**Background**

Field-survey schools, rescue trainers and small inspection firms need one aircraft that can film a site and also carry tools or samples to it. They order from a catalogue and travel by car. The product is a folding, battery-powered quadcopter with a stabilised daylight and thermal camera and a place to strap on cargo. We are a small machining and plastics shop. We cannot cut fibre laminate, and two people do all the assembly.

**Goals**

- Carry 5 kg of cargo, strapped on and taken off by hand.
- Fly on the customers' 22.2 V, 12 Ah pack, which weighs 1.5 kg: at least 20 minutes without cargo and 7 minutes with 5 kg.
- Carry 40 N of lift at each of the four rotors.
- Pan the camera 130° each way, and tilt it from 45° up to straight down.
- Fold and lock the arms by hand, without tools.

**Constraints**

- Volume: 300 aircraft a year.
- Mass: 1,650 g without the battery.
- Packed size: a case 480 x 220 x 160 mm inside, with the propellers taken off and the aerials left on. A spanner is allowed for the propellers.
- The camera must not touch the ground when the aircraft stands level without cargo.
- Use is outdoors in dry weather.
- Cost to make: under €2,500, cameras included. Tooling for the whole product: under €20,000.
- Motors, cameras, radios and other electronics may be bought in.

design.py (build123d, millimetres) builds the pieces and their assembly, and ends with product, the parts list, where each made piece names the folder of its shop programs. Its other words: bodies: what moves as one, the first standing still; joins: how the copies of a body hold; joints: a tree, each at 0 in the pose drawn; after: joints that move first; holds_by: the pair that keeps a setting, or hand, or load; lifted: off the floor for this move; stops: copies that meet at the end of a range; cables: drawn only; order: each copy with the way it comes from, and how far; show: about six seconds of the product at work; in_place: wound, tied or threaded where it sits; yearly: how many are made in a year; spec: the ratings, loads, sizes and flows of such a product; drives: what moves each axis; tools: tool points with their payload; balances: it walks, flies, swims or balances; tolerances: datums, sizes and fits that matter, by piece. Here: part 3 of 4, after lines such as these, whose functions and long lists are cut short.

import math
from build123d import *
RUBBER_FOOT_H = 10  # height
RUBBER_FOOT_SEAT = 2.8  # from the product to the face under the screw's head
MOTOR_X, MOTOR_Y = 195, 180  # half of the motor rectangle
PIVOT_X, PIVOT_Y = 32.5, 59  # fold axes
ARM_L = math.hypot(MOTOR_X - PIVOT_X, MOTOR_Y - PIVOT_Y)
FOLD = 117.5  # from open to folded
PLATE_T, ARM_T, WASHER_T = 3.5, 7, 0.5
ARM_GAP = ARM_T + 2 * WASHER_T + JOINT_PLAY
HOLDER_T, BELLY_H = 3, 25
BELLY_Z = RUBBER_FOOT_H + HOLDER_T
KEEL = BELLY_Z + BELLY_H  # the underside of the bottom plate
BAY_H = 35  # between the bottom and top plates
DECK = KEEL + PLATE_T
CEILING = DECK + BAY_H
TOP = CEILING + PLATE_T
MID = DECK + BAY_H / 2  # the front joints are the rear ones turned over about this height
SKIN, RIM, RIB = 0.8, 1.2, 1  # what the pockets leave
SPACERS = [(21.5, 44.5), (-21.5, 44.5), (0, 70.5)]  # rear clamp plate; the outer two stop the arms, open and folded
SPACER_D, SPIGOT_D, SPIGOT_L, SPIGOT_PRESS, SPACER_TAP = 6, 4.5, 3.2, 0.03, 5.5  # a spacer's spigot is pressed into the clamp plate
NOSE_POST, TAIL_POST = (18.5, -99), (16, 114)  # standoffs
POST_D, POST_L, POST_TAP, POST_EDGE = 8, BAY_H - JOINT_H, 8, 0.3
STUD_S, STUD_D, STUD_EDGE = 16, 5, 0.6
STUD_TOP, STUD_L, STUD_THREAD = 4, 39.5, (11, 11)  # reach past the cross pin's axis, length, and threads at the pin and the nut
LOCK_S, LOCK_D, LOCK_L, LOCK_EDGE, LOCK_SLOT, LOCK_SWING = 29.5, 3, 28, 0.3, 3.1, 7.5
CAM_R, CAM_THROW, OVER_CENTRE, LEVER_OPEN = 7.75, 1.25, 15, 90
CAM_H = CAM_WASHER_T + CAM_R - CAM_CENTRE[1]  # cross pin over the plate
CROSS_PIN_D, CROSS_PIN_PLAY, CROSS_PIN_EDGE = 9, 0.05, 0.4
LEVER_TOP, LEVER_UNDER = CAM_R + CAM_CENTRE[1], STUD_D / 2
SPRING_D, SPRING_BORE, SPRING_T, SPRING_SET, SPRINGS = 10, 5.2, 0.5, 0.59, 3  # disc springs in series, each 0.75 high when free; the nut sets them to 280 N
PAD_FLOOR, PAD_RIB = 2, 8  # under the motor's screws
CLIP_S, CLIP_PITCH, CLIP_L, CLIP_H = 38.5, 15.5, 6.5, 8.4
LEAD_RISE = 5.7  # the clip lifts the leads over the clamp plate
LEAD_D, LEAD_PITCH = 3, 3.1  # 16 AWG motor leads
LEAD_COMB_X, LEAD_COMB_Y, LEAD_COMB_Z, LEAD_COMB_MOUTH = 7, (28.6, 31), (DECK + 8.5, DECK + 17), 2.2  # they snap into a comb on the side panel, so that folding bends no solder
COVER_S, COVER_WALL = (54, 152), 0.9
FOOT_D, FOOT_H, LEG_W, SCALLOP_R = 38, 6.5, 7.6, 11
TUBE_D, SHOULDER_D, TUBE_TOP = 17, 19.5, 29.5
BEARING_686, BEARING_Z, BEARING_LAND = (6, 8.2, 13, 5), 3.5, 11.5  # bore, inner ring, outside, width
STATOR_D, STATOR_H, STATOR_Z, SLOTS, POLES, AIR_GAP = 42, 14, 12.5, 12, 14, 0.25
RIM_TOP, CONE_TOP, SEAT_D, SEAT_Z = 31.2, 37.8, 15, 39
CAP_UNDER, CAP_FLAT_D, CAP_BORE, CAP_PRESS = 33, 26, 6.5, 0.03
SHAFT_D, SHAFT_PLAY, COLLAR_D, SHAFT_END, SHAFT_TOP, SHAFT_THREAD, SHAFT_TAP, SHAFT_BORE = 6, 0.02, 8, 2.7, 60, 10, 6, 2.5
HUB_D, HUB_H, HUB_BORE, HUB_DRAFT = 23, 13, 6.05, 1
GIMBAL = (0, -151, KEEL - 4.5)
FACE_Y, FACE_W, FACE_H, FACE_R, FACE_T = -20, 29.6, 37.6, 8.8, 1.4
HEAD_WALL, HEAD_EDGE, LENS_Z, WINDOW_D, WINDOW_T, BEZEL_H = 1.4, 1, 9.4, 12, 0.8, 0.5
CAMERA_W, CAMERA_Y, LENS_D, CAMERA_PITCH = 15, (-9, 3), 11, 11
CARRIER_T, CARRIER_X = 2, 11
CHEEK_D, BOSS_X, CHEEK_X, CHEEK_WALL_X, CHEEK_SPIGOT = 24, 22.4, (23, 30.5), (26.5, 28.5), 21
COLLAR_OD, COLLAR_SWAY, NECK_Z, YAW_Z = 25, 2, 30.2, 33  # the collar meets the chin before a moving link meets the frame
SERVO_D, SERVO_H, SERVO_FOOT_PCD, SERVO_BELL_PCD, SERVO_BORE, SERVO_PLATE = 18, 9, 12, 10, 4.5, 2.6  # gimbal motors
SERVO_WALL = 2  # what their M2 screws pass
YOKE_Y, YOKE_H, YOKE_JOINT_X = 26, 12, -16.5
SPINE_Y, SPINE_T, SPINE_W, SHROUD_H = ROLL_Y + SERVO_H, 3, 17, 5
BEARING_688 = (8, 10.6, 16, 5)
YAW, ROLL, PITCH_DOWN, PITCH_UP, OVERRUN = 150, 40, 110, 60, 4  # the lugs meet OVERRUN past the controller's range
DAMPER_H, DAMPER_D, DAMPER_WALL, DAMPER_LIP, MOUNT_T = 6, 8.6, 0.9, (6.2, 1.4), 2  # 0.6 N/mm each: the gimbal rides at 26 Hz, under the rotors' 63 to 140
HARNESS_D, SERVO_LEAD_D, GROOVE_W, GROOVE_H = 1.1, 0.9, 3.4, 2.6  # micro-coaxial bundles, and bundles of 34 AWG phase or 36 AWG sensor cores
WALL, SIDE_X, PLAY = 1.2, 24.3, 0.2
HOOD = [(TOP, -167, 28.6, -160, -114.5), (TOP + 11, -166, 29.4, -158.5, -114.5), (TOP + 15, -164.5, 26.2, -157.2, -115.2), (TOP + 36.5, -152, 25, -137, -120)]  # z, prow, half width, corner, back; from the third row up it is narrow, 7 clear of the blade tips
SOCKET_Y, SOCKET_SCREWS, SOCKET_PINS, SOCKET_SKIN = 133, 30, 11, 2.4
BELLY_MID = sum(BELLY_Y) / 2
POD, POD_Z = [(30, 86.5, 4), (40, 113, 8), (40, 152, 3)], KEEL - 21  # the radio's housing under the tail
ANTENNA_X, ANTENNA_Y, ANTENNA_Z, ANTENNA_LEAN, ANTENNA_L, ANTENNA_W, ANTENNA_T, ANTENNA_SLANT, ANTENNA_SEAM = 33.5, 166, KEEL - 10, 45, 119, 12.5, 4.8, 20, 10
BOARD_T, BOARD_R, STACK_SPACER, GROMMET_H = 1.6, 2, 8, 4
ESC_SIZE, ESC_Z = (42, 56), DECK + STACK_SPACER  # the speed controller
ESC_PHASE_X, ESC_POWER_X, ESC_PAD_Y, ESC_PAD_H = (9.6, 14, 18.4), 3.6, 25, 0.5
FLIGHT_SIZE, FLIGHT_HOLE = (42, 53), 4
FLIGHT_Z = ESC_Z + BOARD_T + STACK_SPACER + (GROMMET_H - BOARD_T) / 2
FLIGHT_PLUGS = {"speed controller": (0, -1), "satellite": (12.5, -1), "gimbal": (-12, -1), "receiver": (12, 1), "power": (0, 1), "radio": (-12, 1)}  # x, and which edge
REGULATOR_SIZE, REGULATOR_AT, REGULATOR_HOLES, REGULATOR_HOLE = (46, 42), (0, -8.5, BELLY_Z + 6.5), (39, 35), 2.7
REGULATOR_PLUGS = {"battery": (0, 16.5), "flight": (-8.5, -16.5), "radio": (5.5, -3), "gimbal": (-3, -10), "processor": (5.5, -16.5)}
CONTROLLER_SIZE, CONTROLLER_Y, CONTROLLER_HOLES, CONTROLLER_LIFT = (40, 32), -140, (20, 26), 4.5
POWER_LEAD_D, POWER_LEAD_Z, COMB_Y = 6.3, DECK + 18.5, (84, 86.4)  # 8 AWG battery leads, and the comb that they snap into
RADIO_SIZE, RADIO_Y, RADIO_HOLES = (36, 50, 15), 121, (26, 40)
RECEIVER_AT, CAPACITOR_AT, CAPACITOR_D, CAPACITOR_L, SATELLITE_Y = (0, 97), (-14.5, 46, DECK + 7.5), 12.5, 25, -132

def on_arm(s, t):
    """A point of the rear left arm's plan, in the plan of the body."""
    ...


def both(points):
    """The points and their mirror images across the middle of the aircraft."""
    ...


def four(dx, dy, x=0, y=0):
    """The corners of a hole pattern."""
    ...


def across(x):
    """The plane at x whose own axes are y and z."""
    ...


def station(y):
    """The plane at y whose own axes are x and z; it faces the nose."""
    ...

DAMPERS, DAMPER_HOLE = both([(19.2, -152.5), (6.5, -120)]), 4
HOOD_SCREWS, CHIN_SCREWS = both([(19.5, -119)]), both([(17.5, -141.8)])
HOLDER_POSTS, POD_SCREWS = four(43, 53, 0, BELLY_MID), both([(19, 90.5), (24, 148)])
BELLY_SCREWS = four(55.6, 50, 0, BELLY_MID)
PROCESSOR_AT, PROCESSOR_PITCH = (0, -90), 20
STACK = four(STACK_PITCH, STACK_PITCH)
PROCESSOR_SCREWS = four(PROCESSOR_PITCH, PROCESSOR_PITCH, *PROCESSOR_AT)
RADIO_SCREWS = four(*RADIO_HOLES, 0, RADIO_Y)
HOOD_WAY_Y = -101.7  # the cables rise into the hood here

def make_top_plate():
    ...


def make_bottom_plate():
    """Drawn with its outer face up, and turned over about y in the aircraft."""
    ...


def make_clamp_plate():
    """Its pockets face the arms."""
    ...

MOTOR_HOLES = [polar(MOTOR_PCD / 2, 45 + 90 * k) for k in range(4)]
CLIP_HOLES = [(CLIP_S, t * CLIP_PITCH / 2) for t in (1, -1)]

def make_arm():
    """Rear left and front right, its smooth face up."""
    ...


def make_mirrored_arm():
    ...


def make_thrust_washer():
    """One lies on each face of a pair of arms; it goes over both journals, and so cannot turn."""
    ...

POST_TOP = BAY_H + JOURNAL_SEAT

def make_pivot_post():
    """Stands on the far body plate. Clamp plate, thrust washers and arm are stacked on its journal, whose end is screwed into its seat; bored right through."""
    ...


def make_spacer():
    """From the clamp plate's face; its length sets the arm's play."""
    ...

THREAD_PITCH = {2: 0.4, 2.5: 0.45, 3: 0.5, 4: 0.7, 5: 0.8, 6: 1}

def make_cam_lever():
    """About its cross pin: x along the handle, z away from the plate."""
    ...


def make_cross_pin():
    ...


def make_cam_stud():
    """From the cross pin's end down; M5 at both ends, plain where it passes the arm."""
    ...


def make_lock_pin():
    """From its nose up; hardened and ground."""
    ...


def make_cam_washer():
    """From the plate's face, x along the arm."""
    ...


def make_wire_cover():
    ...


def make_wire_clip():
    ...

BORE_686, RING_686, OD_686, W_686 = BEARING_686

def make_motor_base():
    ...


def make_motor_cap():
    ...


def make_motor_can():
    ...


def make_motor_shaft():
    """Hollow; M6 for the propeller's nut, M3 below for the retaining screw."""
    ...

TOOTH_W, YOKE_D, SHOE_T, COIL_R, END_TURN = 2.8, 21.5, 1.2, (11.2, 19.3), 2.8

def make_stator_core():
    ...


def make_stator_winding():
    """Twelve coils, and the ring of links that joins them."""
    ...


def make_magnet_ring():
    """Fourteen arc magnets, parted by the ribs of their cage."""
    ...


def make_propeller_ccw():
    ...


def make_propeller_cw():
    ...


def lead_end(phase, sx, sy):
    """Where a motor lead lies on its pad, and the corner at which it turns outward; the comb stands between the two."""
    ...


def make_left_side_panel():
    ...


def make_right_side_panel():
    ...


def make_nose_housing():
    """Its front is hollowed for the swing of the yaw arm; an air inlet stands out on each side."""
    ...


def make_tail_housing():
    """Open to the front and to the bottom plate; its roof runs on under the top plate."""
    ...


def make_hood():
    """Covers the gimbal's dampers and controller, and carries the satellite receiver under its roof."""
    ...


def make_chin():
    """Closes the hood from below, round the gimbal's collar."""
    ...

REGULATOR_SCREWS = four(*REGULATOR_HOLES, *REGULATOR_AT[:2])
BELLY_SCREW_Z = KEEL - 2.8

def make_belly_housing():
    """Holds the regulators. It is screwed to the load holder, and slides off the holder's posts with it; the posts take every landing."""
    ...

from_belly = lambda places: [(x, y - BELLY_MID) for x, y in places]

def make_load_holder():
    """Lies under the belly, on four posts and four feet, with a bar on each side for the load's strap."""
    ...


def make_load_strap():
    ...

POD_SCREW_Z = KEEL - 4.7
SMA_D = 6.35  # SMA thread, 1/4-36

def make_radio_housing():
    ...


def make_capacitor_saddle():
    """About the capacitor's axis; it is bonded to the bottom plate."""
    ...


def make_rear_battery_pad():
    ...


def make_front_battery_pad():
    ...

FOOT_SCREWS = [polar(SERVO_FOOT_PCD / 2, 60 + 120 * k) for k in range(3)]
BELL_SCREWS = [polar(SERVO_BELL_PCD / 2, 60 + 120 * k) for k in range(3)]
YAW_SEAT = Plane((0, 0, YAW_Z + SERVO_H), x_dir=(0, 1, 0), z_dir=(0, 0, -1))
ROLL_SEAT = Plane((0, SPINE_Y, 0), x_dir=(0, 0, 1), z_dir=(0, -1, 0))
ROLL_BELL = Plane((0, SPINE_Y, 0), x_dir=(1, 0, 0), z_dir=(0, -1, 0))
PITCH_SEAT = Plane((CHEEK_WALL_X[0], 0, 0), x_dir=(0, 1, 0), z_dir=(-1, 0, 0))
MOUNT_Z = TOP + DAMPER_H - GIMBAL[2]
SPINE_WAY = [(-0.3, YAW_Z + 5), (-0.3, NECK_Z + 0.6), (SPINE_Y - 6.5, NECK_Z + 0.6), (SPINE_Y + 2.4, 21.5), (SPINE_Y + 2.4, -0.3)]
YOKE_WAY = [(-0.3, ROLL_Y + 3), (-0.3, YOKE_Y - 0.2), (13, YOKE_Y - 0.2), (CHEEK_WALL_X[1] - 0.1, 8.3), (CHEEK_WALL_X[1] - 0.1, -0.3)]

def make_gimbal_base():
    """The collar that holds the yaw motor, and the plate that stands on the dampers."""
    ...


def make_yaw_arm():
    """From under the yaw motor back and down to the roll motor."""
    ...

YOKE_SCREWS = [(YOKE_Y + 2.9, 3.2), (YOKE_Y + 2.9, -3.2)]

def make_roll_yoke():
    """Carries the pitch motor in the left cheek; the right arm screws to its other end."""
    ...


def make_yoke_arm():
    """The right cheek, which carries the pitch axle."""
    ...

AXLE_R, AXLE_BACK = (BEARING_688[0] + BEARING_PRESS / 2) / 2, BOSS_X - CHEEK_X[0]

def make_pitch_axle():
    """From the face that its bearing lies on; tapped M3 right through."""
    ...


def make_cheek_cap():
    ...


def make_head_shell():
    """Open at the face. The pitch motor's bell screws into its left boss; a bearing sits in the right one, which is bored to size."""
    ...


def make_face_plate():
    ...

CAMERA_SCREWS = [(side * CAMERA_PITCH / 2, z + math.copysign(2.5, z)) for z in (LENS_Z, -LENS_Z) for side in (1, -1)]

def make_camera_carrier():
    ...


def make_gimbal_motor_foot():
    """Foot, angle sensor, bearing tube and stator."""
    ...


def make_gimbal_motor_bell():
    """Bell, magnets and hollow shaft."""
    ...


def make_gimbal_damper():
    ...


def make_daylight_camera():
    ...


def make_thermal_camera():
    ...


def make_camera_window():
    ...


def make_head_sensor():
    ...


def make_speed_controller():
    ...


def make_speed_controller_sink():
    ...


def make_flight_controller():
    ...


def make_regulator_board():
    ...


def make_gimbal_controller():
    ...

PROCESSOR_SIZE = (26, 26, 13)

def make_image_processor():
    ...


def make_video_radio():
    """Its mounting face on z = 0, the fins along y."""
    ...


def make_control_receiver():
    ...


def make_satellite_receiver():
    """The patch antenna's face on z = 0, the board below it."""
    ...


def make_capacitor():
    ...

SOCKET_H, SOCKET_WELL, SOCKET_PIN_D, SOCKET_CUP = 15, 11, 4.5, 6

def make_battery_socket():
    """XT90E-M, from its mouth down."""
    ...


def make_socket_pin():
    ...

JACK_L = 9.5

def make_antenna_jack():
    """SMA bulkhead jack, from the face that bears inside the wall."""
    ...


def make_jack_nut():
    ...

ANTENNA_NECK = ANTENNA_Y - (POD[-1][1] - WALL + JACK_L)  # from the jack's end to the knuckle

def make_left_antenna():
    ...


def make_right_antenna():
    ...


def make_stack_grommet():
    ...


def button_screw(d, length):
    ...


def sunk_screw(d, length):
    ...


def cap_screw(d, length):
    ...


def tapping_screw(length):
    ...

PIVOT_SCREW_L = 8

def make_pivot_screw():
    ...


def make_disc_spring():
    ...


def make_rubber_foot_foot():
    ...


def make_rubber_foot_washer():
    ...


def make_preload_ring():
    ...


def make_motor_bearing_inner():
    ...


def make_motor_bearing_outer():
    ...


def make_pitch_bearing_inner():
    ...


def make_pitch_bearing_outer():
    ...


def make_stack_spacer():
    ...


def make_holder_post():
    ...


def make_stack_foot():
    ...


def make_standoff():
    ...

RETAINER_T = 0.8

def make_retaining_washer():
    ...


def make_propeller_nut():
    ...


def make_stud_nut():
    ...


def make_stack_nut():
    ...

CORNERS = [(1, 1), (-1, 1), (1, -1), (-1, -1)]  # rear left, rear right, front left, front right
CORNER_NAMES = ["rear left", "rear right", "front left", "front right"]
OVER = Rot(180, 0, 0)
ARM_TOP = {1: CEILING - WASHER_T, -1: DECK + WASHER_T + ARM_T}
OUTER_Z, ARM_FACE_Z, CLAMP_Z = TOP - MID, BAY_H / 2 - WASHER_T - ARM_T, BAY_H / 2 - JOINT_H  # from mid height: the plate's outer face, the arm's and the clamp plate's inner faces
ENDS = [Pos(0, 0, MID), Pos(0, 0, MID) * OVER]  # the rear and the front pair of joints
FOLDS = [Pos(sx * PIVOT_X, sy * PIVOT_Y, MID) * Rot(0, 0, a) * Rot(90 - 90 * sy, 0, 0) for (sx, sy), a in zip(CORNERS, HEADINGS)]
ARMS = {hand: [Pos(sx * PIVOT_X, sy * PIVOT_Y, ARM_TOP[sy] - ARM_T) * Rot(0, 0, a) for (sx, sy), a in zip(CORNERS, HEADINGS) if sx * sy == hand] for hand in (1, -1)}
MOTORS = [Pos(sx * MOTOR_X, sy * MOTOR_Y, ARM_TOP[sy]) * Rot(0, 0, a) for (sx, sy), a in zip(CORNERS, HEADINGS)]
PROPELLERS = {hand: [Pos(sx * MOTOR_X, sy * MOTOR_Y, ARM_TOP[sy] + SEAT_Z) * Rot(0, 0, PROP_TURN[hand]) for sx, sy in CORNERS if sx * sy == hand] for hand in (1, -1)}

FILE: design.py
LEVERS = [fold * Pos(STUD_S, 0, OUTER_Z + CAM_H) for fold in FOLDS]
STUD_SEATS = [fold * Pos(STUD_S, 0, CLAMP_Z) * OVER for fold in FOLDS]
SPRING_SEATS = [Pos(0, 0, (k + k % 2) * SPRING_SET) * Rot(180 * (k % 2), 0, 0) for k in range(SPRINGS)]
LEAD_FACES = [fold * Pos(0, 0, ARM_FACE_Z) * OVER for fold in FOLDS]
STANDOFFS = both([NOSE_POST, TAIL_POST])
HOLDER_AT = Pos(0, BELLY_MID, RUBBER_FOOT_H)
HEAD_AT = Pos(*GIMBAL)
FEET = [HEAD_AT * seat.location for seat in (YAW_SEAT, ROLL_SEAT, PITCH_SEAT)]
BELLS = [HEAD_AT * seat.location for seat in (YAW_SEAT, ROLL_BELL, PITCH_SEAT)]
CARRIER_AT = HEAD_AT * station(CAMERA_Y[1] + CARRIER_T).location
FACE_AT = HEAD_AT * station(FACE_Y + FACE_T).location
PITCH_BEARING_AT = HEAD_AT * across(-BOSS_X).location
AXLE_SEAT = HEAD_AT * Rot(0, -90, 0) * Pos(0, 0, CHEEK_X[0] + SERVO_WALL)
CONTROLLER_Z = TOP + DAMPER_H + MOUNT_T + CONTROLLER_LIFT
SATELLITE_Z = HOOD[-1][0] - WALL
JACKS = [Pos(side * ANTENNA_X, POD[-1][1] - WALL, ANTENNA_Z) * Rot(-90, 0, 0) for side in (1, -1)]
GROMMET_Z = ESC_Z + BOARD_T + STACK_SPACER

if __name__ == "__main__":
    clamp_plate, spacer, standoff, holder_post = make_clamp_plate(), make_spacer(), make_standoff(), make_holder_post()
    rubber_foot, rubber_foot_washer = make_rubber_foot_foot(), make_rubber_foot_washer()
    pivot_post, pivot_screw, thrust_washer = make_pivot_post(), make_pivot_screw(), make_thrust_washer()
    cam_lever, cross_pin, lock_pin = make_cam_lever(), make_cross_pin(), make_lock_pin()
    cam_stud, cam_washer, disc_spring, stud_nut = make_cam_stud(), make_cam_washer(), make_disc_spring(), make_stud_nut()
    arm, mirrored_arm, wire_cover, wire_clip = make_arm(), make_mirrored_arm(), make_wire_cover(), make_wire_clip()
    motor_base, stator_core, stator_winding = make_motor_base(), make_stator_core(), make_stator_winding()
    motor_shaft, motor_cap, motor_can, magnet_ring = make_motor_shaft(), make_motor_cap(), make_motor_can(), make_magnet_ring()
    inner_ring, outer_ring = make_motor_bearing_inner(), make_motor_bearing_outer()
    preload_ring, retaining_washer = make_preload_ring(), make_retaining_washer()
    propeller_ccw, propeller_cw, propeller_nut = make_propeller_ccw(), make_propeller_cw(), make_propeller_nut()
    stack_foot, stack_spacer, grommet, stack_nut = make_stack_foot(), make_stack_spacer(), make_stack_grommet(), make_stack_nut()
    socket_pin, jack, jack_nut = make_socket_pin(), make_antenna_jack(), make_jack_nut()
    servo_foot, servo_bell, damper = make_gimbal_motor_foot(), make_gimbal_motor_bell(), make_gimbal_damper()
    cheek_cap, window = make_cheek_cap(), make_camera_window()
    motor_screw, retaining_screw, bumper_screw, unit_screw, belly_screw = button_screw(4, 8), button_screw(3, 6), button_screw(3, 10), cap_screw(2, 8), cap_screw(2, 25)
    post_screw, frame_screw, stack_screw = sunk_screw(4, 10), sunk_screw(3, 8), sunk_screw(3, 30)
    socket_screw, clip_screw, gimbal_screw = sunk_screw(3, 6), sunk_screw(2, 14), sunk_screw(2, 4)
    short_tapping, long_tapping, hood_screw = tapping_screw(6.5), tapping_screw(9.5), tapping_screw(13)
    assembly = Compound(children=[
        Pos(0, 0, DECK) * Rot(0, 180, 0) * make_bottom_plate(),  # Bottom plate-1
        Pos(0, 0, CEILING) * make_top_plate(),  # Top plate-1
        *[end * Pos(0, 0, CLAMP_Z + PLATE_T) * Rot(0, 180, 0) * clamp_plate for end in ENDS],  # Clamp plate
        *[end * Pos(x, y, BAY_H / 2 - ARM_GAP) * spacer for end in ENDS for x, y in SPACERS],  # Spacer
        *[end * Pos(x, y, OUTER_Z) * frame_screw for end in ENDS for x, y in SPACERS],  # Spacer screw
        *[Pos(x, y, DECK) * standoff for x, y in STANDOFFS],  # Standoff
        *[Pos(x, y, MID) * turn * Pos(0, 0, OUTER_Z) * frame_screw for turn in (OVER, Location()) for x, y in STANDOFFS],  # Standoff screw
        *[fold * Pos(0, 0, -BAY_H / 2) * pivot_post for fold in FOLDS],  # Pivot post
        *[fold * Pos(0, 0, OUTER_Z) * pivot_screw for fold in FOLDS],  # Pivot screw
        *[fold * OVER * Pos(0, 0, OUTER_Z) * post_screw for fold in FOLDS],  # Post screw
        *[end * Pos(0, 0, z) * thrust_washer for end in ENDS for z in (CLAMP_Z + PLATE_T, ARM_FACE_Z + ARM_T)],  # Thrust washer
        *[place * cam_lever for place in LEVERS],  # Cam lever
        *[place * Pos(LOCK_S - STUD_S, 0, LEVER_TOP - LOCK_L) * lock_pin for place in LEVERS],  # Lock pin
        *[place * Rot(90, 0, 0) * cross_pin for place in LEVERS],  # Cross pin
        *[place * Pos(0, 0, STUD_TOP) * cam_stud for place in LEVERS],  # Cam stud
        *[place * Pos(0, 0, -CAM_H) * cam_washer for place in LEVERS],  # Cam washer
        *[place * seat * disc_spring for place in STUD_SEATS for seat in SPRING_SEATS],  # Disc spring
        *[place * Pos(0, 0, SPRINGS * SPRING_SET) * stud_nut for place in STUD_SEATS],  # Stud nut
        *[place * arm for place in ARMS[1]],  # Arm
        *[place * mirrored_arm for place in ARMS[-1]],  # Mirrored arm
        *[place * Pos(COVER_S[0], 0, 0) * wire_cover for place in LEAD_FACES],  # Wire cover
        *[place * Pos(CLIP_S, 0, 0) * wire_clip for place in LEAD_FACES],  # Wire clip
        *[place * Pos(s, t, CLIP_H) * clip_screw for place in LEAD_FACES for s, t in CLIP_HOLES],  # Clip screw
        *[place * motor_base for place in MOTORS],  # Motor base
        *[place * Pos(x, y, -PAD_FLOOR) * OVER * motor_screw for place in MOTORS for x, y in MOTOR_HOLES],  # Motor screw
        *[place * stator_core for place in MOTORS],  # Stator core
        *[place * stator_winding for place in MOTORS],  # Stator winding
        *[place * Pos(0, 0, z) * outer_ring for place in MOTORS for z in (BEARING_Z, TUBE_TOP - W_686)],  # Motor bearing outer
        *[place * Pos(0, 0, z) * inner_ring for place in MOTORS for z in (BEARING_Z, TUBE_TOP - W_686)],  # Motor bearing inner
        *[place * motor_shaft for place in MOTORS],  # Motor shaft
        *[place * motor_cap for place in MOTORS],  # Motor cap
        *[place * motor_can for place in MOTORS],  # Motor can
        *[place * magnet_ring for place in MOTORS],  # Magnet ring
        *[place * Pos(0, 0, (SHAFT_END + BEARING_Z) / 2) * preload_ring for place in MOTORS],  # Preload ring
        *[place * Pos(0, 0, SHAFT_END - RETAINER_T) * retaining_washer for place in MOTORS],  # Retaining washer
        *[place * Pos(0, 0, SHAFT_END - RETAINER_T) * OVER * retaining_screw for place in MOTORS],  # Retaining screw
        *[place * propeller_ccw for place in PROPELLERS[1]],  # Propeller CCW
        *[place * propeller_cw for place in PROPELLERS[-1]],  # Propeller CW
        *[place * Pos(0, 0, SEAT_Z + HUB_H) * propeller_nut for place in MOTORS],  # Propeller nut
        Location() * make_left_side_panel(),  # Left side panel-1
        Location() * make_right_side_panel(),  # Right side panel-1
        Location() * make_nose_housing(),  # Nose housing-1
        Location() * make_tail_housing(),  # Tail housing-1
        Location() * make_hood(),  # Hood-1
        Location() * make_chin(),  # Chin-1
        Location() * make_belly_housing(),  # Belly housing-1
        Location() * make_radio_housing(),  # Radio housing-1
        *[Pos(x, y, POD_SCREW_Z) * OVER * unit_screw for x, y in POD_SCREWS],  # Housing screw
        *[Pos(x, y, BELLY_SCREW_Z) * belly_screw for x, y in BELLY_SCREWS],  # Belly screw
        HOLDER_AT * make_load_holder(),  # Load holder-1
        HOLDER_AT * make_load_strap(),  # Load strap-1
        *[Pos(x, y, BELLY_Z) * holder_post for x, y in HOLDER_POSTS],  # Holder post
        *[Pos(x, y, DECK) * frame_screw for x, y in HOLDER_POSTS],  # Holder screw
        *[Pos(x, y, RUBBER_FOOT_H) * rubber_foot for x, y in HOLDER_POSTS],  # Rubber foot
        *[Pos(x, y, RUBBER_FOOT_H) * rubber_foot_washer for x, y in HOLDER_POSTS],  # Rubber foot washer
        *[Pos(x, y, RUBBER_FOOT_H - RUBBER_FOOT_SEAT) * OVER * bumper_screw for x, y in HOLDER_POSTS],  # Rubber foot screw
        *[Pos(x, y, CEILING - 3.5) * OVER * hood_screw for x, y in HOOD_SCREWS],  # Hood screw
        *[Pos(x, y, TOP) * long_tapping for x, y in CHIN_SCREWS],  # Chin screw
        Pos(0, 0, TOP) * make_rear_battery_pad(),  # Rear battery pad-1
        Pos(0, 0, TOP) * make_front_battery_pad(),  # Front battery pad-1
        *[Pos(x, y, KEEL) * OVER * stack_screw for x, y in STACK],  # Stack screw
        *[Pos(x, y, DECK) * stack_foot for x, y in STACK],  # Stack foot
        *[Pos(x, y, ESC_Z + BOARD_T) * stack_spacer for x, y in STACK],  # Stack spacer
        *[Pos(x, y, GROMMET_Z) * grommet for x, y in STACK],  # Stack grommet
        *[Pos(x, y, GROMMET_Z + GROMMET_H) * stack_nut for x, y in STACK],  # Stack nut
        Pos(0, 0, ESC_Z) * make_speed_controller(),  # Speed controller-1
        Pos(0, 0, ESC_Z + BOARD_T) * make_speed_controller_sink(),  # Speed controller sink-1
        Pos(0, 0, FLIGHT_Z) * make_flight_controller(),  # Flight controller-1
        Pos(*REGULATOR_AT) * make_regulator_board(),  # Regulator board-1
        Pos(0, CONTROLLER_Y, CONTROLLER_Z) * make_gimbal_controller(),  # Gimbal controller-1
        *[Pos(x, y, z + BOARD_T) * short_tapping for places, z in ((REGULATOR_SCREWS, REGULATOR_AT[2]), (four(*CONTROLLER_HOLES, 0, CONTROLLER_Y), CONTROLLER_Z)) for x, y in places],  # Board screw
        Pos(*CAPACITOR_AT) * make_capacitor_saddle(),  # Capacitor saddle-1
        Pos(*CAPACITOR_AT) * Rot(-90, 0, 0) * make_capacitor(),  # Capacitor-1
        Pos(*PROCESSOR_AT, DECK) * make_image_processor(),  # Image processor-1
        *[Pos(x, y, KEEL) * OVER * unit_screw for x, y in PROCESSOR_SCREWS],  # Processor screw
        Pos(0, RADIO_Y, KEEL) * Rot(0, 180, 0) * make_video_radio(),  # Video radio-1
        *[Pos(x, y, DECK) * unit_screw for x, y in RADIO_SCREWS],  # Radio screw
        Pos(*RECEIVER_AT, KEEL + SKIN) * make_control_receiver(),  # Control receiver-1
        Pos(0, SATELLITE_Y, SATELLITE_Z) * make_satellite_receiver(),  # Satellite receiver-1
        Pos(0, SOCKET_Y, TOP) * make_battery_socket(),  # Battery socket-1
        *[Pos(x, y, TOP) * socket_pin for x, y in both([(SOCKET_PINS / 2, SOCKET_Y)])],  # Socket pin
        *[Pos(x, y, TOP) * socket_screw for x, y in both([(SOCKET_SCREWS / 2, SOCKET_Y)])],  # Socket screw
        *[place * jack for place in JACKS],  # Antenna jack
        *[place * Pos(0, 0, WALL) * jack_nut for place in JACKS],  # Jack nut
        Pos(ANTENNA_X, ANTENNA_Y, ANTENNA_Z) * make_left_antenna(),  # Left antenna-1
        Pos(-ANTENNA_X, ANTENNA_Y, ANTENNA_Z) * make_right_antenna(),  # Right antenna-1
        *[Pos(x, y, TOP) * damper for x, y in DAMPERS],  # Gimbal damper
        HEAD_AT * make_gimbal_base(),  # Gimbal base-1
        HEAD_AT * make_yaw_arm(),  # Yaw arm-1
        HEAD_AT * make_roll_yoke(),  # Roll yoke-1
        HEAD_AT * make_yoke_arm(),  # Yoke arm-1
        *[HEAD_AT * Pos(YOKE_JOINT_X - SERVO_WALL, y, z) * Rot(0, -90, 0) * short_tapping for y, z in YOKE_SCREWS],  # Yoke screw
        *[HEAD_AT * Rot(0, 90 * side, 0) * Pos(0, 0, CHEEK_WALL_X[1] - 1) * cheek_cap for side in (1, -1)],  # Cheek cap
        *[place * servo_foot for place in FEET],  # Gimbal motor foot
        *[place * servo_bell for place in BELLS],  # Gimbal motor bell
        *[place * Pos(x, y, -SERVO_WALL) * OVER * gimbal_screw for place in FEET for x, y in FOOT_SCREWS],  # Foot screw
        *[place * Pos(x, y, SERVO_H + SERVO_WALL) * gimbal_screw for place in BELLS for x, y in BELL_SCREWS],  # Bell screw
        PITCH_BEARING_AT * make_pitch_bearing_inner(),  # Pitch bearing inner-1
        PITCH_BEARING_AT * make_pitch_bearing_outer(),  # Pitch bearing outer-1
        PITCH_BEARING_AT * make_pitch_axle(),  # Pitch axle-1
        AXLE_SEAT * retaining_washer,  # Axle washer-1
        AXLE_SEAT * Pos(0, 0, RETAINER_T) * retaining_screw,  # Axle screw-1
        HEAD_AT * make_head_shell(),  # Head shell-1
        FACE_AT * make_face_plate(),  # Face plate-1
        FACE_AT * Pos(0, LENS_Z, FACE_T - WINDOW_T + 0.2) * window,  # Daylight window-1
        FACE_AT * Pos(0, -LENS_Z, FACE_T - WINDOW_T + 0.2) * window,  # Thermal window-1
        CARRIER_AT * make_camera_carrier(),  # Camera carrier-1
        CARRIER_AT * Pos(0, LENS_Z, CARRIER_T) * make_daylight_camera(),  # Daylight camera-1
        CARRIER_AT * Pos(0, -LENS_Z, CARRIER_T) * make_thermal_camera(),  # Thermal camera-1
        CARRIER_AT * OVER * make_head_sensor(),  # Head sensor-1
        *[CARRIER_AT * Pos(x, z, 0) * OVER * gimbal_screw for x, z in CAMERA_SCREWS],  # Camera screw
        *[CARRIER_AT * Pos(x, 0, CARRIER_T) * short_tapping for x in (CARRIER_X, -CARRIER_X)],  # Carrier screw
    ])


# ======== The product's description
FRAME, NYLON, BLACK_METAL = "#2c2c2e anodised", "#252526 plastic", "#1c1c1e anodised"
UP, DOWN, AFT, AHEAD, LEFT, RIGHT = [0, 0, 1], [0, 0, -1], [0, 1, 0], [0, -1, 0], [1, 0, 0], [-1, 0, 0]


def of(name, *numbers):
    return [f"{name}-{n}" for n in numbers]


def share(name, k, count=1):
    """The k-th set of a piece's copies, from 0."""
    return of(name, *range(k * count + 1, (k + 1) * count + 1))


def first(*names):
    return [name + "-1" for name in names]


def thread(male, d, start, end, pitch=None):
    return {"male": male, "d": d, "pitch": pitch or THREAD_PITCH[d], "from": list(start), "to": list(end)}


def tapped_at(places, d, z0, z1):
    return [thread(False, d, (x, y, z0), (x, y, z1)) for x, y in places]


def made(material, finish, *names, **more):
    return {name: {"folder": name.lower().replace(" ", "_"), "material": material, "finish": finish, **more} for name in names}


def standard(size, *names, finish="blackened steel"):
    return {name: {"bought": size, "finish": finish} for name in names}


def unit(what, material, finish, grams, **more):
    return {"bought": what, "material": material, "finish": finish, "grams": grams, **more}


def put(copies, way=None, travel=40):
    return {"put": copies, "from": way, "travel": travel} if way else {"put": copies}


def group(name, *steps):
    return {"group": name, "steps": list(steps)}


def xyz(vector):
    return [round(v, 3) + 0.0 for v in Vector(vector)]


def cable(d, finish, corners):
    """A cable along corners (body, x, y, z), bent round each at a little over three diameters."""
    spots, through = [Vector(*c[1:]) for c in corners], []
    ways = [(b - a).normalized() for a, b in zip(spots, spots[1:])]
    for k, (corner, spot) in enumerate(zip(corners, spots)):
        before, after = ways[max(k - 1, 0)], ways[min(k, len(ways) - 1)]
        run = 3.1 * d * math.tan(math.radians(before.get_angle(after)) / 2)
        for point, way in ((spot - before * run, before), (spot + after * run, after)):
            if not through or (point - Vector(*through[-1][1])).length > 0.3:
                through.append([corner[0], xyz(point), xyz(way)])
    return {"d": d, "finish": finish, "through": through}


def in_frame(d, finish, *corners):
    return cable(d, finish, [("frame", *c) for c in corners])


def motor_lead(k, phase):
    """From the winding, along the arm's inner face, past stud and post, in a free loop to the side panel's comb and the speed controller."""
    (sx, sy), body, t = CORNERS[k], CORNER_NAMES[k] + " arm", (1 - phase) * LEAD_PITCH
    spot = lambda s, t, z: (sx * on_arm(s, t)[0], sy * on_arm(s, t)[1], z)
    lying, lifted, coil = MID + sy * (ARM_FACE_Z - LEAD_D / 2 - 0.1), MID + sy * (ARM_FACE_Z - LEAD_RISE), ARM_TOP[sy] + STATOR_Z - END_TURN - 0.2
    pad, corner = lead_end(phase, sx, sy)
    on_the_arm = [spot(ARM_L - 18, t, coil), spot(ARM_L - 18 - (coil - lying) / math.tan(math.radians(35)), t, lying), spot(COVER_S[0] - 2, t, lying), spot(CLIP_S + 5, t, lifted),
                  spot(CLIP_S - 6 + phase, t, lifted)]
    in_the_body = [spot(STUD_S + phase, t - 11, lifted), spot(-9 - phase, t - 13, MID), corner, pad]
    return cable(LEAD_D, "black rubber", [(body, *p) for p in on_the_arm] + [("frame", *p) for p in in_the_body])


def in_gimbal(d, *corners):
    return cable(d, "black rubber", [(body, *(Vector(*GIMBAL) + Vector(*p))) for body, *p in corners])


def gimbal_harness(d, beside, over, reach, *ending):
    """From the controller down the hollow shafts, beside and over the middle of the groove; reach counts the corners that it passes."""
    spine = [("yaw arm", beside, y + over, z + over) for y, z in SPINE_WAY[1:5]]
    yoke = [("yoke", x + over, y + over, beside) for x, y in YOKE_WAY[1:5]]
    return in_gimbal(d, ("frame", beside, 2.5 + over, CONTROLLER_Z - GIMBAL[2]), ("frame", beside, SPINE_WAY[0][0] + over, MOUNT_Z), *(spine + yoke)[:reach], *ending)


def flight_plug(name, out=0):
    x, edge = FLIGHT_PLUGS[name]
    return x, edge * (FLIGHT_SIZE[1] / 2 + out), FLIGHT_Z + BOARD_T + 1.5


def past_the_loops(name, x):
    """Out of a corner plug of the flight controller and in toward the middle, clear of the motor leads' loops."""
    return flight_plug(name), flight_plug(name, 5), (x, *flight_plug(name, 16.5)[1:])


def regulator_plug(name):
    """The cable's first two corners: out of the plug, and up through the bottom plate."""
    x, y = REGULATOR_PLUGS[name]
    return (x, y + REGULATOR_AT[1], REGULATOR_AT[2] + BOARD_T + 1), (x, y + REGULATOR_AT[1], RUN_Z)


def to_the_hood(x, z):
    """Up through the top plate, behind the hood's back wall."""
    return (x, -80, z), (x, HOOD_WAY_Y, z), (x, HOOD_WAY_Y, TOP + 4)

RUN_Z, POWER_Z = DECK + 3.5, ESC_Z + BOARD_T + ESC_PAD_H  # the cable run under the speed controller, and the top of its pads
CONTROLLER_PLUG = (CONTROLLER_Y + 15.6, CONTROLLER_Z + BOARD_T + 1.5)
STATOR, SERVO = "wound stator 42 x 14, 12 slots, 660 rpm/V, 22.2 V 70 A", "gimbal motor 18 x 9 with 4.5 hollow shaft, bearings and magnetic encoder, 12 V 0.03 N m"
ESC, SOCKET, JACK = "four-in-one brushless speed controller 22.2 V 80 A with heat sink", "panel plug XT90E-M, 90 A", "SMA bulkhead jack with nut"
BUMPER = "rubber foot 15 x 10 with flanged steel bush, screw hole M3, 5 kg"
SMA_PITCH = 25.4 / 36
PAYLOAD, FULL_THRUST = 5, 40  # kg, and N a rotor


def propeller_of(k):
    return ["Propeller CCW-1", "Propeller CW-1", "Propeller CW-2", "Propeller CCW-2"][k]


def arm_of(k):
    return ["Arm-1", "Mirrored arm-1", "Mirrored arm-2", "Arm-2"][k]


def arm_steps(k):
    """A motor, built and screwed to its arm."""
    name, inner = CORNER_NAMES[k], DOWN if CORNERS[k][1] > 0 else UP
    rings = [list(pair) for pair in zip(share("Motor bearing outer", k, 2), share("Motor bearing inner", k, 2))]
    return [group(name + " bell", put(share("Motor cap", k)), put(share("Motor shaft", k), DOWN)),
            group(name + " can", put(share("Motor can", k)), put(share("Magnet ring", k), UP, 25), put([f"@{name} bell"], UP, 35)),
            group(name + " motor", put(share("Motor base", k)), put(rings[0], DOWN, 15), put(rings[1], UP, 15), put(share("Stator core", k) + share("Stator winding", k), UP, 30),
                  put([f"@{name} can"], UP), put(share("Preload ring", k), DOWN, 10), put(share("Retaining washer", k), DOWN, 10), put(share("Retaining screw", k), DOWN, 15)),
            group(name + " arm", put([arm_of(k)]), put([f"@{name} motor"], UP, 20), put(share("Motor screw", k, 4), DOWN, 20), put(share("Wire cover", k), inner, 15),
                  put(share("Wire clip", k), inner, 15), put(share("Clip screw", k, 2), inner, 20))]


def lock_steps(k):
    name, (outer, inner) = CORNER_NAMES[k] + " lever", (UP, DOWN) if CORNERS[k][1] > 0 else (DOWN, UP)
    return [group(name, put(share("Cam lever", k)), put(share("Lock pin", k), inner, 30), put(share("Cross pin", k), xyz(Plane(LEVERS[k]).y_dir), 20), put(share("Cam stud", k), inner, 20)),
            put(share("Cam washer", k), outer, 15), put(["@" + name], outer, 45), *[put([spring], inner, 11) for spring in share("Disc spring", k, SPRINGS)], put(share("Stud nut", k), inner, 10)]


def servo(k):
    return share("Gimbal motor foot", k) + share("Gimbal motor bell", k)


LEVER_JOINTS, FOLD_JOINTS, ROTOR_JOINTS = ([f"{name} {what}" for name in CORNER_NAMES] for what in ("lock", "fold", "spin"))
PART_FOLD = 60  # both sides fold right in only with the propellers off
STOWED = 3  # a front propeller is turned so far by hand, to pass the rear motor, the levers and the antennas
FOLD_AFTER = [{LEVER_JOINTS[k]: LEVER_OPEN} if k < 2 else {ROTOR_JOINTS[k]: STOWED, LEVER_JOINTS[k - 2]: LEVER_OPEN, FOLD_JOINTS[k - 2]: FOLD, LEVER_JOINTS[k]: LEVER_OPEN} for k in range(4)]

product = {
    "name": "Folding 13-inch camera and cargo quadcopter",
    "yearly": 300,
    "pieces": {
        # At 40 N a rotor the frame bears 130 MPa at most, the motors rise 6.5 mm and lean 2.7 degrees, and the front blades keep 5 mm from the hood
        **made("aluminium 7075-T6", FRAME, "Top plate", "Clamp plate"),
        **made("aluminium 7075-T6", FRAME, "Bottom plate", threads=tapped_at(POD_SCREWS, 2, 0, PLATE_T)),
        **made("aluminium 7075-T6", FRAME, "Arm", "Mirrored arm", threads=tapped_at(CLIP_HOLES, 2, 0, ARM_T)),
        **made("aluminium 7075-T6", FRAME, "Load holder", threads=tapped_at(from_belly(BELLY_SCREWS), 2, 0, HOLDER_T)),
        **made("acetal (POM)", NYLON, "Thrust washer"),
        **made("aluminium 7075-T6", BLACK_METAL, "Pivot post", threads=tapped_at([(0, 0)], 4, 0, POST_TAP) + tapped_at([(0, 0)], 4, POST_TOP, POST_TOP - POST_TAP)),
        **made("aluminium 7075-T6", BLACK_METAL, "Spacer", threads=tapped_at([(0, 0)], 3, ARM_GAP, ARM_GAP - SPACER_TAP)),
        **made("aluminium 7075-T6", "#363638 anodised", "Cam lever"),
        **made("stainless steel 303", "stainless steel", "Cross pin", threads=[thread(False, 5, (0, -CROSS_PIN_D / 2, 0), (0, CROSS_PIN_D / 2, 0))]),
        **made("stainless steel 303", "stainless steel", "Cam stud", threads=[thread(True, 5, (0, 0, 0), (0, 0, -STUD_THREAD[0])), thread(True, 5, (0, 0, -STUD_L), (0, 0, STUD_THREAD[1] - STUD_L))]),
        **made("stainless steel 420", "stainless steel", "Lock pin"),
        **made("acetal (POM)", "#c8c8c8 plastic", "Cam washer"),
        **made("aluminium 7075-T6", BLACK_METAL, "Motor base", threads=tapped_at(MOTOR_HOLES, 4, 0, FOOT_H)),
        **made("aluminium 7075-T6", BLACK_METAL, "Motor cap"),
        **made("aluminium 7075-T6", BLACK_METAL, "Pitch axle", threads=tapped_at([(0, 0)], 3, BEARING_688[3], AXLE_BACK)),
        **made("mild steel S235", "#4a4a4d paint", "Motor can"),
        **made("stainless steel 303", "stainless steel", "Motor shaft", threads=[thread(True, 6, (0, 0, SHAFT_TOP), (0, 0, SHAFT_TOP - SHAFT_THREAD))] + tapped_at([(0, 0)], 3, SHAFT_END, SHAFT_END + SHAFT_TAP)),
        **made("PA6-GF30", "#1b1b1c plastic", "Propeller CCW", "Propeller CW"),
        **made("PA12", NYLON, "Wire cover", "Wire clip", "Left side panel", "Right side panel", "Nose housing", "Tail housing", "Hood", "Chin", "Belly housing", "Radio housing", "Capacitor saddle",
               "Gimbal base", "Yaw arm", "Roll yoke", "Yoke arm", "Cheek cap", "Head shell", "Face plate", "Camera carrier"),
        **made("rubber EPDM", "black rubber", "Rear battery pad", "Front battery pad"),
        **made("FR4", "green plastic", "Flight controller", "Regulator board"),
        # Every machine screw that has no lock nut is set with thread lock, and so is the cam stud in its cross pin
        **standard("ISO10642 M3x8", "Spacer screw", "Standoff screw", "Holder screw"), **standard("ISO10642 M3x30", "Stack screw"), **standard("ISO10642 M4x10", "Post screw"),
        **standard("ISO7380 M3x10", "Rubber foot screw"), **standard("ISO4762 M2x25", "Belly screw"), **standard("ISO10642 M3x6", "Socket screw"), **standard("ISO10642 M2x4", "Foot screw", "Bell screw", "Camera screw"),
        **standard("ISO7380 M4x8", "Motor screw"), **standard("ISO7380 M3x6", "Retaining screw", "Axle screw"), **standard("ISO10642 M2x14", "Clip screw"), **standard("ISO4762 M2x8", "Processor screw", "Radio screw", "Housing screw"),
        **standard("TAPPING 2.2x6.5", "Board screw", "Yoke screw", "Carrier screw"), **standard("TAPPING 2.2x9.5", "Chin screw"), **standard("TAPPING 2.2x13", "Hood screw"),
        **standard("ISO7040 M6", "Propeller nut"), **standard("ISO7040 M5", "Stud nut"), **standard("ISO10511 M3", "Stack nut"),  # right-hand on all rotors; the serrated seat drives the propeller
        "Rubber foot": unit(BUMPER, "rubber", "black rubber", 1.5),
        "Rubber foot washer": unit(BUMPER, "zinc steel", "zinc steel", 0.58),
        "Load strap": unit("hook-and-loop strap 25 x 400, 500 N", "fabric", "#2a2a2c plastic", 8, flexible=True),
        **standard("ORING 6x1", "Preload ring", finish="black rubber"),
        **standard("BEARING 686", "Motor bearing inner", "Motor bearing outer", finish="steel"), **standard("BEARING 688", "Pitch bearing inner", "Pitch bearing outer", finish="steel"),
        "Pivot screw": unit("ultra-low head screw M4 x 8, head 10 x 1.2", "stainless steel 304", "stainless steel", 1.4, threads=[thread(True, 4, (0, 0, 0), (0, 0, -PIVOT_SCREW_L))]),
        "Stack spacer": unit("aluminium round spacer M3 x 8, plain, outside 6", "aluminium", BLACK_METAL, 0.44),
        "Holder post": unit("aluminium round spacer M3 x 25, threaded, outside 6", "aluminium", BLACK_METAL, 1.5, threads=tapped_at([(0, 0)], 3, 0, BELLY_H)),
        "Standoff": unit("aluminium round spacer M3 x 35, threaded, outside 6", "aluminium", BLACK_METAL, 2.1, threads=tapped_at([(0, 0)], 3, 0, BAY_H)),  # tapped from both ends
        "Stack foot": unit("aluminium round spacer M3 x 8, threaded, outside 6", "aluminium", BLACK_METAL, 0.47, threads=tapped_at([(0, 0)], 3, 0, STACK_SPACER)),
        **{name: unit("large or penny washer ISO7093 M3, 9 x 0.8, zinc steel", "mild steel", "zinc steel", 0.35) for name in ("Retaining washer", "Axle washer")},
        "Disc spring": unit("disc spring DIN 2093 A, 10 x 5.2 x 0.5, 325 N", "spring steel 51CrV4", "blackened steel", 0.22, flexible=True),
        "Stator core": unit(STATOR, "electrical steel M270-35A", "#2f3a33 paint", 57),
        "Stator winding": unit(STATOR, "copper", "#b9852f paint", 38),
        "Magnet ring": unit("ring of 14 arc magnets N48SH in a cage, 44.9 x 42.5 x 14", "NdFeB", "nickel", 14),
        "Gimbal motor foot": unit(SERVO, "aluminium", BLACK_METAL, 5, threads=tapped_at(FOOT_SCREWS, 2, 0, SERVO_PLATE)),
        "Gimbal motor bell": unit(SERVO, "aluminium", BLACK_METAL, 4, threads=tapped_at(BELL_SCREWS, 2, SERVO_H, SERVO_H - SERVO_PLATE)),
        "Gimbal damper": unit("gimbal damping ball 8.6 x 6, 30 Shore A, 0.6 N/mm, for 25 g", "silicone", "black rubber", 0.25),
        "Gimbal controller": unit("three-axis brushless gimbal controller 12 V 1.5 A", "FR4", "green plastic", 7),
        "Daylight camera": unit("camera module 5 Mpx with 3.5 mm f/2.0 lens, 5 V 1 W", "aluminium", "#38383c paint", 7, threads=tapped_at(both([(CAMERA_PITCH / 2, 2.5)]), 2, 0, 4)),
        "Thermal camera": unit("thermal camera module 384 x 288 with 7 mm f/1.0 lens, 5 V 0.7 W", "aluminium", "#38383c paint", 9, threads=tapped_at(both([(CAMERA_PITCH / 2, -2.5)]), 2, 0, 4)),
        "Daylight window": unit("coated glass window 12 x 0.8", "glass", "clear", 0.23),
        "Thermal window": unit("germanium window 12 x 0.8", "germanium", "#55565a paint", 0.48),
        "Head sensor": unit("inertial sensor module, 6 axes, 3.3 V", "FR4", "green plastic", 0.7),
        "Speed controller": unit(ESC, "FR4", "#1d2a4a plastic", 21),
        "Speed controller sink": unit(ESC, "aluminium", BLACK_METAL, 7),
        "Capacitor": unit("electrolytic capacitor 1000 uF 50 V, low ESR, 12.5 x 25", "aluminium", "#202a44 plastic", 4.5),
        "Image processor": unit("video encoder module with network output and card slot, 12 V 3 W", "aluminium", BLACK_METAL, 14, threads=tapped_at(four(PROCESSOR_PITCH, PROCESSOR_PITCH), 2, 0, 5)),
        "Video radio": unit("digital video and telemetry radio, two antennas, 12 V 7 W", "aluminium", BLACK_METAL, 38, threads=tapped_at(four(*RADIO_HOLES), 2, 0, 5)),
        "Control receiver": unit("radio control receiver 2.4 GHz with chip antenna, 5 V 0.3 W", "FR4", "green plastic", 1.2),
        "Satellite receiver": unit("satellite receiver with patch antenna and compass, 5 V 0.2 W", "ceramic", "#c9b99a plastic", 8),
        "Battery socket": unit(SOCKET, "PA6", "#d9a514 plastic", 4.5, threads=tapped_at(both([(SOCKET_SCREWS / 2, 0)]), 3, -SOCKET_SKIN, -SOCKET_SKIN - 4)),
        "Socket pin": unit(SOCKET, "brass", "gold", 2.3),
        "Antenna jack": unit(JACK, "brass", "gold", 2.5, threads=[thread(True, SMA_D, (0, 0, 0), (0, 0, JACK_L), SMA_PITCH)]),
        "Jack nut": unit("SMA jack nut 1/4-36", "brass", "gold", 0.35, threads=[thread(False, SMA_D, (0, 0, 0), (0, 0, 1.8), SMA_PITCH)]),
        # The antennas' knuckles stay at their 45 degree click
        **{side + " antenna": unit(f"blade antenna 120 mm with knuckle and SMA plug, {side.lower()}", "ABS", "#1b1b1c plastic", 8,
                                   threads=[thread(False, SMA_D, (0, -ANTENNA_NECK - 5, 0), (0, -ANTENNA_NECK, 0), SMA_PITCH)]) for side in ("Left", "Right")},
        "Stack grommet": unit("flight controller grommet M3, 6 x 4", "silicone", "black rubber", 0.08),
    },
    "bodies": {
        "frame": first("Bottom plate"),
        **{name + " arm": [arm_of(k)] + [c for piece, n in (("Wire cover", 1), ("Wire clip", 1), ("Clip screw", 2), ("Motor base", 1), ("Motor screw", 4), ("Stator core", 1), ("Stator winding", 1),
                                              ("Motor bearing outer", 2)) for c in share(piece, k, n)] for k, name in enumerate(CORNER_NAMES)},
        **{name + " rotor": [c for piece, n in (("Motor shaft", 1), ("Motor cap", 1), ("Motor can", 1), ("Magnet ring", 1), ("Motor bearing inner", 2), ("Preload ring", 1), ("Retaining washer", 1),
                                                ("Retaining screw", 1), ("Propeller nut", 1)) for c in share(piece, k, n)] + [propeller_of(k)] for k, name in enumerate(CORNER_NAMES)},
        **{name + " lever": share("Cam lever", k) + share("Lock pin", k) for k, name in enumerate(CORNER_NAMES)},
        "yaw arm": first("Yaw arm", "Gimbal motor bell") + share("Bell screw", 0, 3) + share("Gimbal motor foot", 1) + share("Foot screw", 1, 3),
        "yoke": first("Roll yoke", "Yoke arm", "Pitch bearing inner", "Pitch axle", "Axle washer", "Axle screw") + of("Yoke screw", 1, 2) + of("Cheek cap", 1, 2) + share("Gimbal motor bell", 1) + share("Bell screw", 1, 3)
                + share("Gimbal motor foot", 2) + share("Foot screw", 2, 3),
        "head": first("Head shell", "Face plate", "Daylight window", "Thermal window", "Camera carrier", "Daylight camera", "Thermal camera", "Head sensor", "Pitch bearing outer")
                + share("Camera screw", 0, 4) + of("Carrier screw", 1, 2) + share("Gimbal motor bell", 2) + share("Bell screw", 2, 3),
    },
    # Glue is epoxy or retaining compound in the motors and at the bearing and windows, and elastic MS polymer under the wire covers. Pads, receivers, head sensor,
    # face plate and cheek caps are on double-sided tape, which peels off for service and insulates the boards
    "joins": [
        *[[f"{a}-{k}", f"{b}-{k}", how] for k in range(1, 5) for a, b, how in (
            ("Stator core", "Motor base", "glue"), ("Magnet ring", "Motor can", "glue"), ("Motor cap", "Motor can", "glue"), ("Motor shaft", "Motor cap", "press"),
            ("Lock pin", "Cam lever", "press"))],
        *[[f"Wire cover-{k + 1}", arm_of(k), "glue"] for k in range(4)],
        *[[ring, f"Motor base-{k + 1}", "press"] for k in range(4) for ring in share("Motor bearing outer", k, 2)],
        *[[share("Motor bearing inner", k, 2)[1], f"Motor shaft-{k + 1}", "glue"] for k in range(4)],  # the shaft slides through both rings; retaining compound keeps the upper one from creeping
        *[[copy, f"Clamp plate-{k + 1}", "press"] for k in range(2) for copy in share("Spacer", k, 3)],
        *[first(a, b) + ["glue"] for a, b in (
            ("Rear battery pad", "Top plate"), ("Front battery pad", "Top plate"), ("Capacitor saddle", "Bottom plate"), ("Capacitor", "Capacitor saddle"), ("Control receiver", "Bottom plate"),
            ("Satellite receiver", "Hood"), ("Face plate", "Head shell"), ("Daylight window", "Face plate"), ("Thermal window", "Face plate"), ("Head sensor", "Camera carrier"),
            ("Pitch bearing outer", "Head shell"), ("Cheek cap", "Roll yoke"))],
        ["Cheek cap-2", "Yoke arm-1", "glue"], ["Pitch bearing inner-1", "Pitch axle-1", "press"],
    ],
    "joints": [
        *[{"name": LEVER_JOINTS[k], "type": "hinge", "on": "frame", "moves": name + " lever", "at": xyz(LEVERS[k].position), "axis": xyz(-Plane(LEVERS[k]).y_dir), "range": [0, LEVER_OPEN],
           "holds_by": share("Cam lever", k) + share("Cam washer", k), **({"lifted": True} if k > 1 else {})} for k, name in enumerate(CORNER_NAMES)],
        *[{"name": FOLD_JOINTS[k], "type": "hinge", "on": "frame", "moves": CORNER_NAMES[k] + " arm", "at": [sx * PIVOT_X, sy * PIVOT_Y, ARM_TOP[sy] - ARM_T / 2], "axis": [0, 0, -sx * sy],
           "range": [0, FOLD], "after": FOLD_AFTER[k], "holds_by": share("Lock pin", k) + [arm_of(k)], **({"lifted": True} if k > 1 else {})} for k, (sx, sy) in enumerate(CORNERS)],
        *[{"name": ROTOR_JOINTS[k], "type": "hinge", "on": CORNER_NAMES[k] + " arm", "moves": CORNER_NAMES[k] + " rotor", "at": [sx * MOTOR_X, sy * MOTOR_Y, ARM_TOP[sy] + STATOR_Z], "axis": [0, 0, sx * sy]}
          for k, (sx, sy) in enumerate(CORNERS)],
        {"name": "gimbal yaw", "type": "hinge", "on": "frame", "moves": "yaw arm", "at": xyz(FEET[0].position), "axis": UP, "range": [-YAW, YAW]},
        {"name": "gimbal roll", "type": "hinge", "on": "yaw arm", "moves": "yoke", "at": xyz(FEET[1].position), "axis": AFT, "range": [-ROLL, ROLL]},
        {"name": "gimbal pitch", "type": "hinge", "on": "yoke", "moves": "head", "at": list(GIMBAL), "axis": LEFT, "range": [-PITCH_UP, PITCH_DOWN]},
    ],
    "stops": [
        *[{"joint": LEVER_JOINTS[k], "at": LEVER_OPEN, "between": share("Cam lever", k) + share("Cam stud", k)} for k in range(4)],
        *[{"joint": LEVER_JOINTS[k], "at": 0, "between": share("Cam lever", k) + share("Cam washer", k)} for k in range(4)],
        *[{"joint": FOLD_JOINTS[k], "at": at, "between": [arm_of(k)] + of("Spacer", n)} for k, n in enumerate((1, 2, 4, 5)) for at in (0, FOLD)],
    ],
    "drives": [
        # A rotor lifts 20 N at 6,100 rpm with 0.4 N m and 29 A, and 40 N at 8,500 rpm with 0.8 N m and 56 A
        *[{"joint": ROTOR_JOINTS[k], "by": share("Stator core", k) + share("Magnet ring", k), "rated": 0.5, "peak": 1.0, "speed": 63000} for k in range(4)],
        *[{"joint": "gimbal " + name, "by": servo(k), "rated": 0.02, "peak": 0.03, "speed": 90} for k, name in enumerate(("yaw", "roll", "pitch"))],
    ],
    "tools": [{"on": "Load holder-1", "at": xyz(HOLDER_AT.position), "payload_kg": PAYLOAD}],  # the load is strapped to the holder, and taken off by hand
    "balances": True,
    "tolerances": {
        "Motor shaft": {"features": [{"at": [(SHAFT_D - SHAFT_PLAY) / 2, 0, TUBE_TOP - W_686 / 2], "size": "js6"}, {"at": [CAP_BORE / 2, 0, CAP_UNDER + 2], "size": "js6"}]},
        "Motor base": {"features": [{"at": [0, 0, z + W_686 / 2], "size": "JS6"} for z in (BEARING_Z, TUBE_TOP - W_686)]},
        "Pitch axle": {"features": [{"at": [BEARING_688[0] / 2, 0, BEARING_688[3] / 2], "size": "js6"}]},
    },
    # Supply rails
    #   22.2 V, 21 A in an empty hover, 72 A in a loaded one and 160 A at full thrust: six-cell battery (not drawn, nor its straps), XT90 socket,
    #     two 8 AWG leads to the speed controller, 1000 uF across its pads. The flight controller reads this current, and allows more than
    #     the socket's 90 A for ten seconds, which warm its pins by 25 K. This rail has no fuse, which would drop the aircraft; a low battery starts a landing
    #   22.2 V, 1.7 A: from those pads to the regulator board, where each converter has a fuse and a surge clamp of its own, and a diode keeps the 5 V one charged while the other's fuse clears
    #   12 V, 2.4 A, behind 3 A: regulator board to video radio, image processor and gimbal controller, one lead each
    #   5 V, 1 A, behind 1 A: regulator board to flight controller, which feeds both receivers; 3.3 V is made on it
    #   battery, 12 V and 5 V leads have plugs of three kinds (JST XH, PH, GH), and each signal plug has its own number of pins
    # Motors, sensors and their cables
    #   four rotors: one 80 A bridge each, three 16 AWG leads, no sensor and no brake; DShot over the eight-wire harness
    #   three gimbal motors with their encoders: one bridge each on the gimbal controller, a phase lead and a sensor lead each, through the hollow shafts
    #   cameras and head sensor: micro-coaxial harness to the gimbal controller, which makes their 5 and 3.3 V, then to the image processor and over the network lead to the radio
    #   gyroscope and barometer lie on the flight controller; satellite receiver with compass, and control receiver, on serial leads
    #   the video radio carries the long-range control link too; the control receiver is a short-range stand-by
    #   no stop button: the control link disarms the motors, and the battery plug isolates them
    #   the gimbal's leads are threaded with their bare contacts, and get their plug housings afterwards
    "cables": [
        *[motor_lead(k, phase) for k in range(4) for phase in range(3)],
        *[in_frame(POWER_LEAD_D, finish, *[(side * x, y, z) for x, y, z in ((SOCKET_PINS / 2, SOCKET_Y - SOCKET_PIN_D / 2, TOP - SOCKET_H - SOCKET_CUP + 1), (SOCKET_PINS / 2, 100, POWER_LEAD_Z),
                   (SOCKET_PINS / 2, 76, POWER_LEAD_Z), (SOCKET_PINS / 2, 42, POWER_Z + POWER_LEAD_D / 2), (ESC_POWER_X, LEAD_COMB_Y[1] + 2, POWER_Z + POWER_LEAD_D / 2), (ESC_POWER_X, ESC_PAD_Y, POWER_Z + POWER_LEAD_D / 2))]) for side, finish in ((1, "red rubber"), (-1, "black rubber"))],
        *[in_frame(1, sleeve, (CAPACITOR_AT[0] + 2.5 * side, CAPACITOR_AT[1], CAPACITOR_AT[2]), (CAPACITOR_AT[0] + 2.5 * side, 42 + side, CAPACITOR_AT[2]), (side * 6, 36, CAPACITOR_AT[2]),
                   (side * 6, 30, POWER_Z + 0.5), (side * 6, ESC_PAD_Y, POWER_Z + 0.5)) for side, sleeve in ((1, "red rubber"), (-1, "black rubber"))],
        *[in_frame(1.1, finish, (x, ESC_PAD_Y, POWER_Z + 0.6), (x, 33, POWER_Z + 0.6), (x, 33, RUN_Z), *[(x, y, z) for _, y, z in regulator_plug("battery")[::-1]]) for x, finish in ((1, "red rubber"), (-1, "black rubber"))],
        in_frame(1, "grey rubber", (0, -ESC_PAD_Y - 2.2, POWER_Z + 1), (0, -34, POWER_Z + 1), flight_plug("speed controller", 8), flight_plug("speed controller")),
        in_frame(2, "red rubber", *regulator_plug("flight"), (-8.5, 26, RUN_Z), (0, 42, RUN_Z), flight_plug("power", 16), flight_plug("power")),
        in_frame(2, "red rubber", *regulator_plug("radio"), (8.5, 30, RUN_Z), (8.5, 114, RUN_Z), (8.5, 114, KEEL)),
        in_frame(2, "red rubber", *regulator_plug("processor"), (5.5, PROCESSOR_AT[1] + PROCESSOR_SIZE[1] / 2, RUN_Z)),
        in_frame(2, "red rubber", *regulator_plug("gimbal"), (-5.5, -50, RUN_Z), (-5.5, -61, DECK + 20.5), *to_the_hood(-5.5, DECK + 20.5), (-4, -114, CONTROLLER_PLUG[1]), (-4, *CONTROLLER_PLUG)),
        in_frame(1.6, "grey rubber", *past_the_loops("gimbal", -2.5), *to_the_hood(-2.5, DECK + 23.5), (0, -114, CONTROLLER_PLUG[1]), (0, *CONTROLLER_PLUG)),
        in_frame(2, "grey rubber", *past_the_loops("satellite", 2.5), *to_the_hood(5, DECK + 23.5), (0, -111, SATELLITE_Z - 6.6), (0, SATELLITE_Y + 10.7, SATELLITE_Z - 6.6)),
        in_frame(2, "blue rubber", (1.5, HOOD_WAY_Y, DECK + PROCESSOR_SIZE[2]), (1.5, HOOD_WAY_Y, TOP + 4), (4, -114, CONTROLLER_PLUG[1]), (4, *CONTROLLER_PLUG)),
        in_frame(2, "blue rubber", (-11, PROCESSOR_AT[1] + PROCESSOR_SIZE[1] / 2, RUN_Z), (-11, 24, RUN_Z), (-5, 44, RUN_Z), (-5, 74, RUN_Z), (-8.5, 84, RUN_Z), (-8.5, 114, RUN_Z), (-8.5, 114, KEEL)),
        in_frame(1.6, "grey rubber", *past_the_loops("radio", -1.3), (-1.3, 68, DECK + 9), (-10, 84, DECK + 11), (-8.5, 124, DECK + 10), (-8.5, 124, KEEL)),
        in_frame(1.6, "grey rubber", *past_the_loops("receiver", 1.3), (1.3, 68, DECK + 2.8), (0, 80, DECK + 2.8), (0, RECEIVER_AT[1] - 9.1, KEEL + SKIN + 3.4)),
        *[in_frame(1.8, "#b08d57 plastic", (side * (RADIO_SIZE[0] / 2 + 3), RADIO_Y - 8, KEEL - 5), (side * ANTENNA_X, RADIO_Y - 8, KEEL - 5), (side * ANTENNA_X, 134, ANTENNA_Z),
                   (side * ANTENNA_X, POD[-1][1] - WALL - 8, ANTENNA_Z)) for side in (1, -1)],
        *[gimbal_harness(SERVO_LEAD_D, beside, 1.9, 0, ("frame", beside, 1.2, YAW_Z + SERVO_H)) for beside in (0.5, -0.5)],
        *[gimbal_harness(SERVO_LEAD_D, 1.1, over, 3, ("yaw arm", 1.1, SPINE_WAY[4][0] + over, 2.5), ("yaw arm", 1.1, SPINE_Y, over - 0.8)) for over in (0.45, -0.45)],
        *[gimbal_harness(SERVO_LEAD_D, -1.1, over, 7, ("yoke", YOKE_WAY[4][0] + over, 2.5, -1.1), ("yoke", CHEEK_WALL_X[0], over - 0.8, -1.1)) for over in (0.45, -0.45)],
        *[gimbal_harness(HARNESS_D, 0, over, 8, ("head", 11, YOKE_WAY[4][1] + over, 0), ("head", CAMERA_W / 2, over - 2, 5)) for over in (0.55, -0.55)],
        *[in_gimbal(SERVO_LEAD_D, *[("head", -x, y, z) for x, z in ((CAMERA_W / 2, 6), (11, 6), (11, -6), (CAMERA_W / 2, -6))]) for y in (-3, -4)],
        *[in_gimbal(SERVO_LEAD_D, *[("head", -x, y, z) for x, y in ((CAMERA_W / 2, 0), (11, 0), (11, CAMERA_Y[1] + CARRIER_T + 1), (6, CAMERA_Y[1] + CARRIER_T + 1))]) for z in (4.5, 5.5)],
    ],
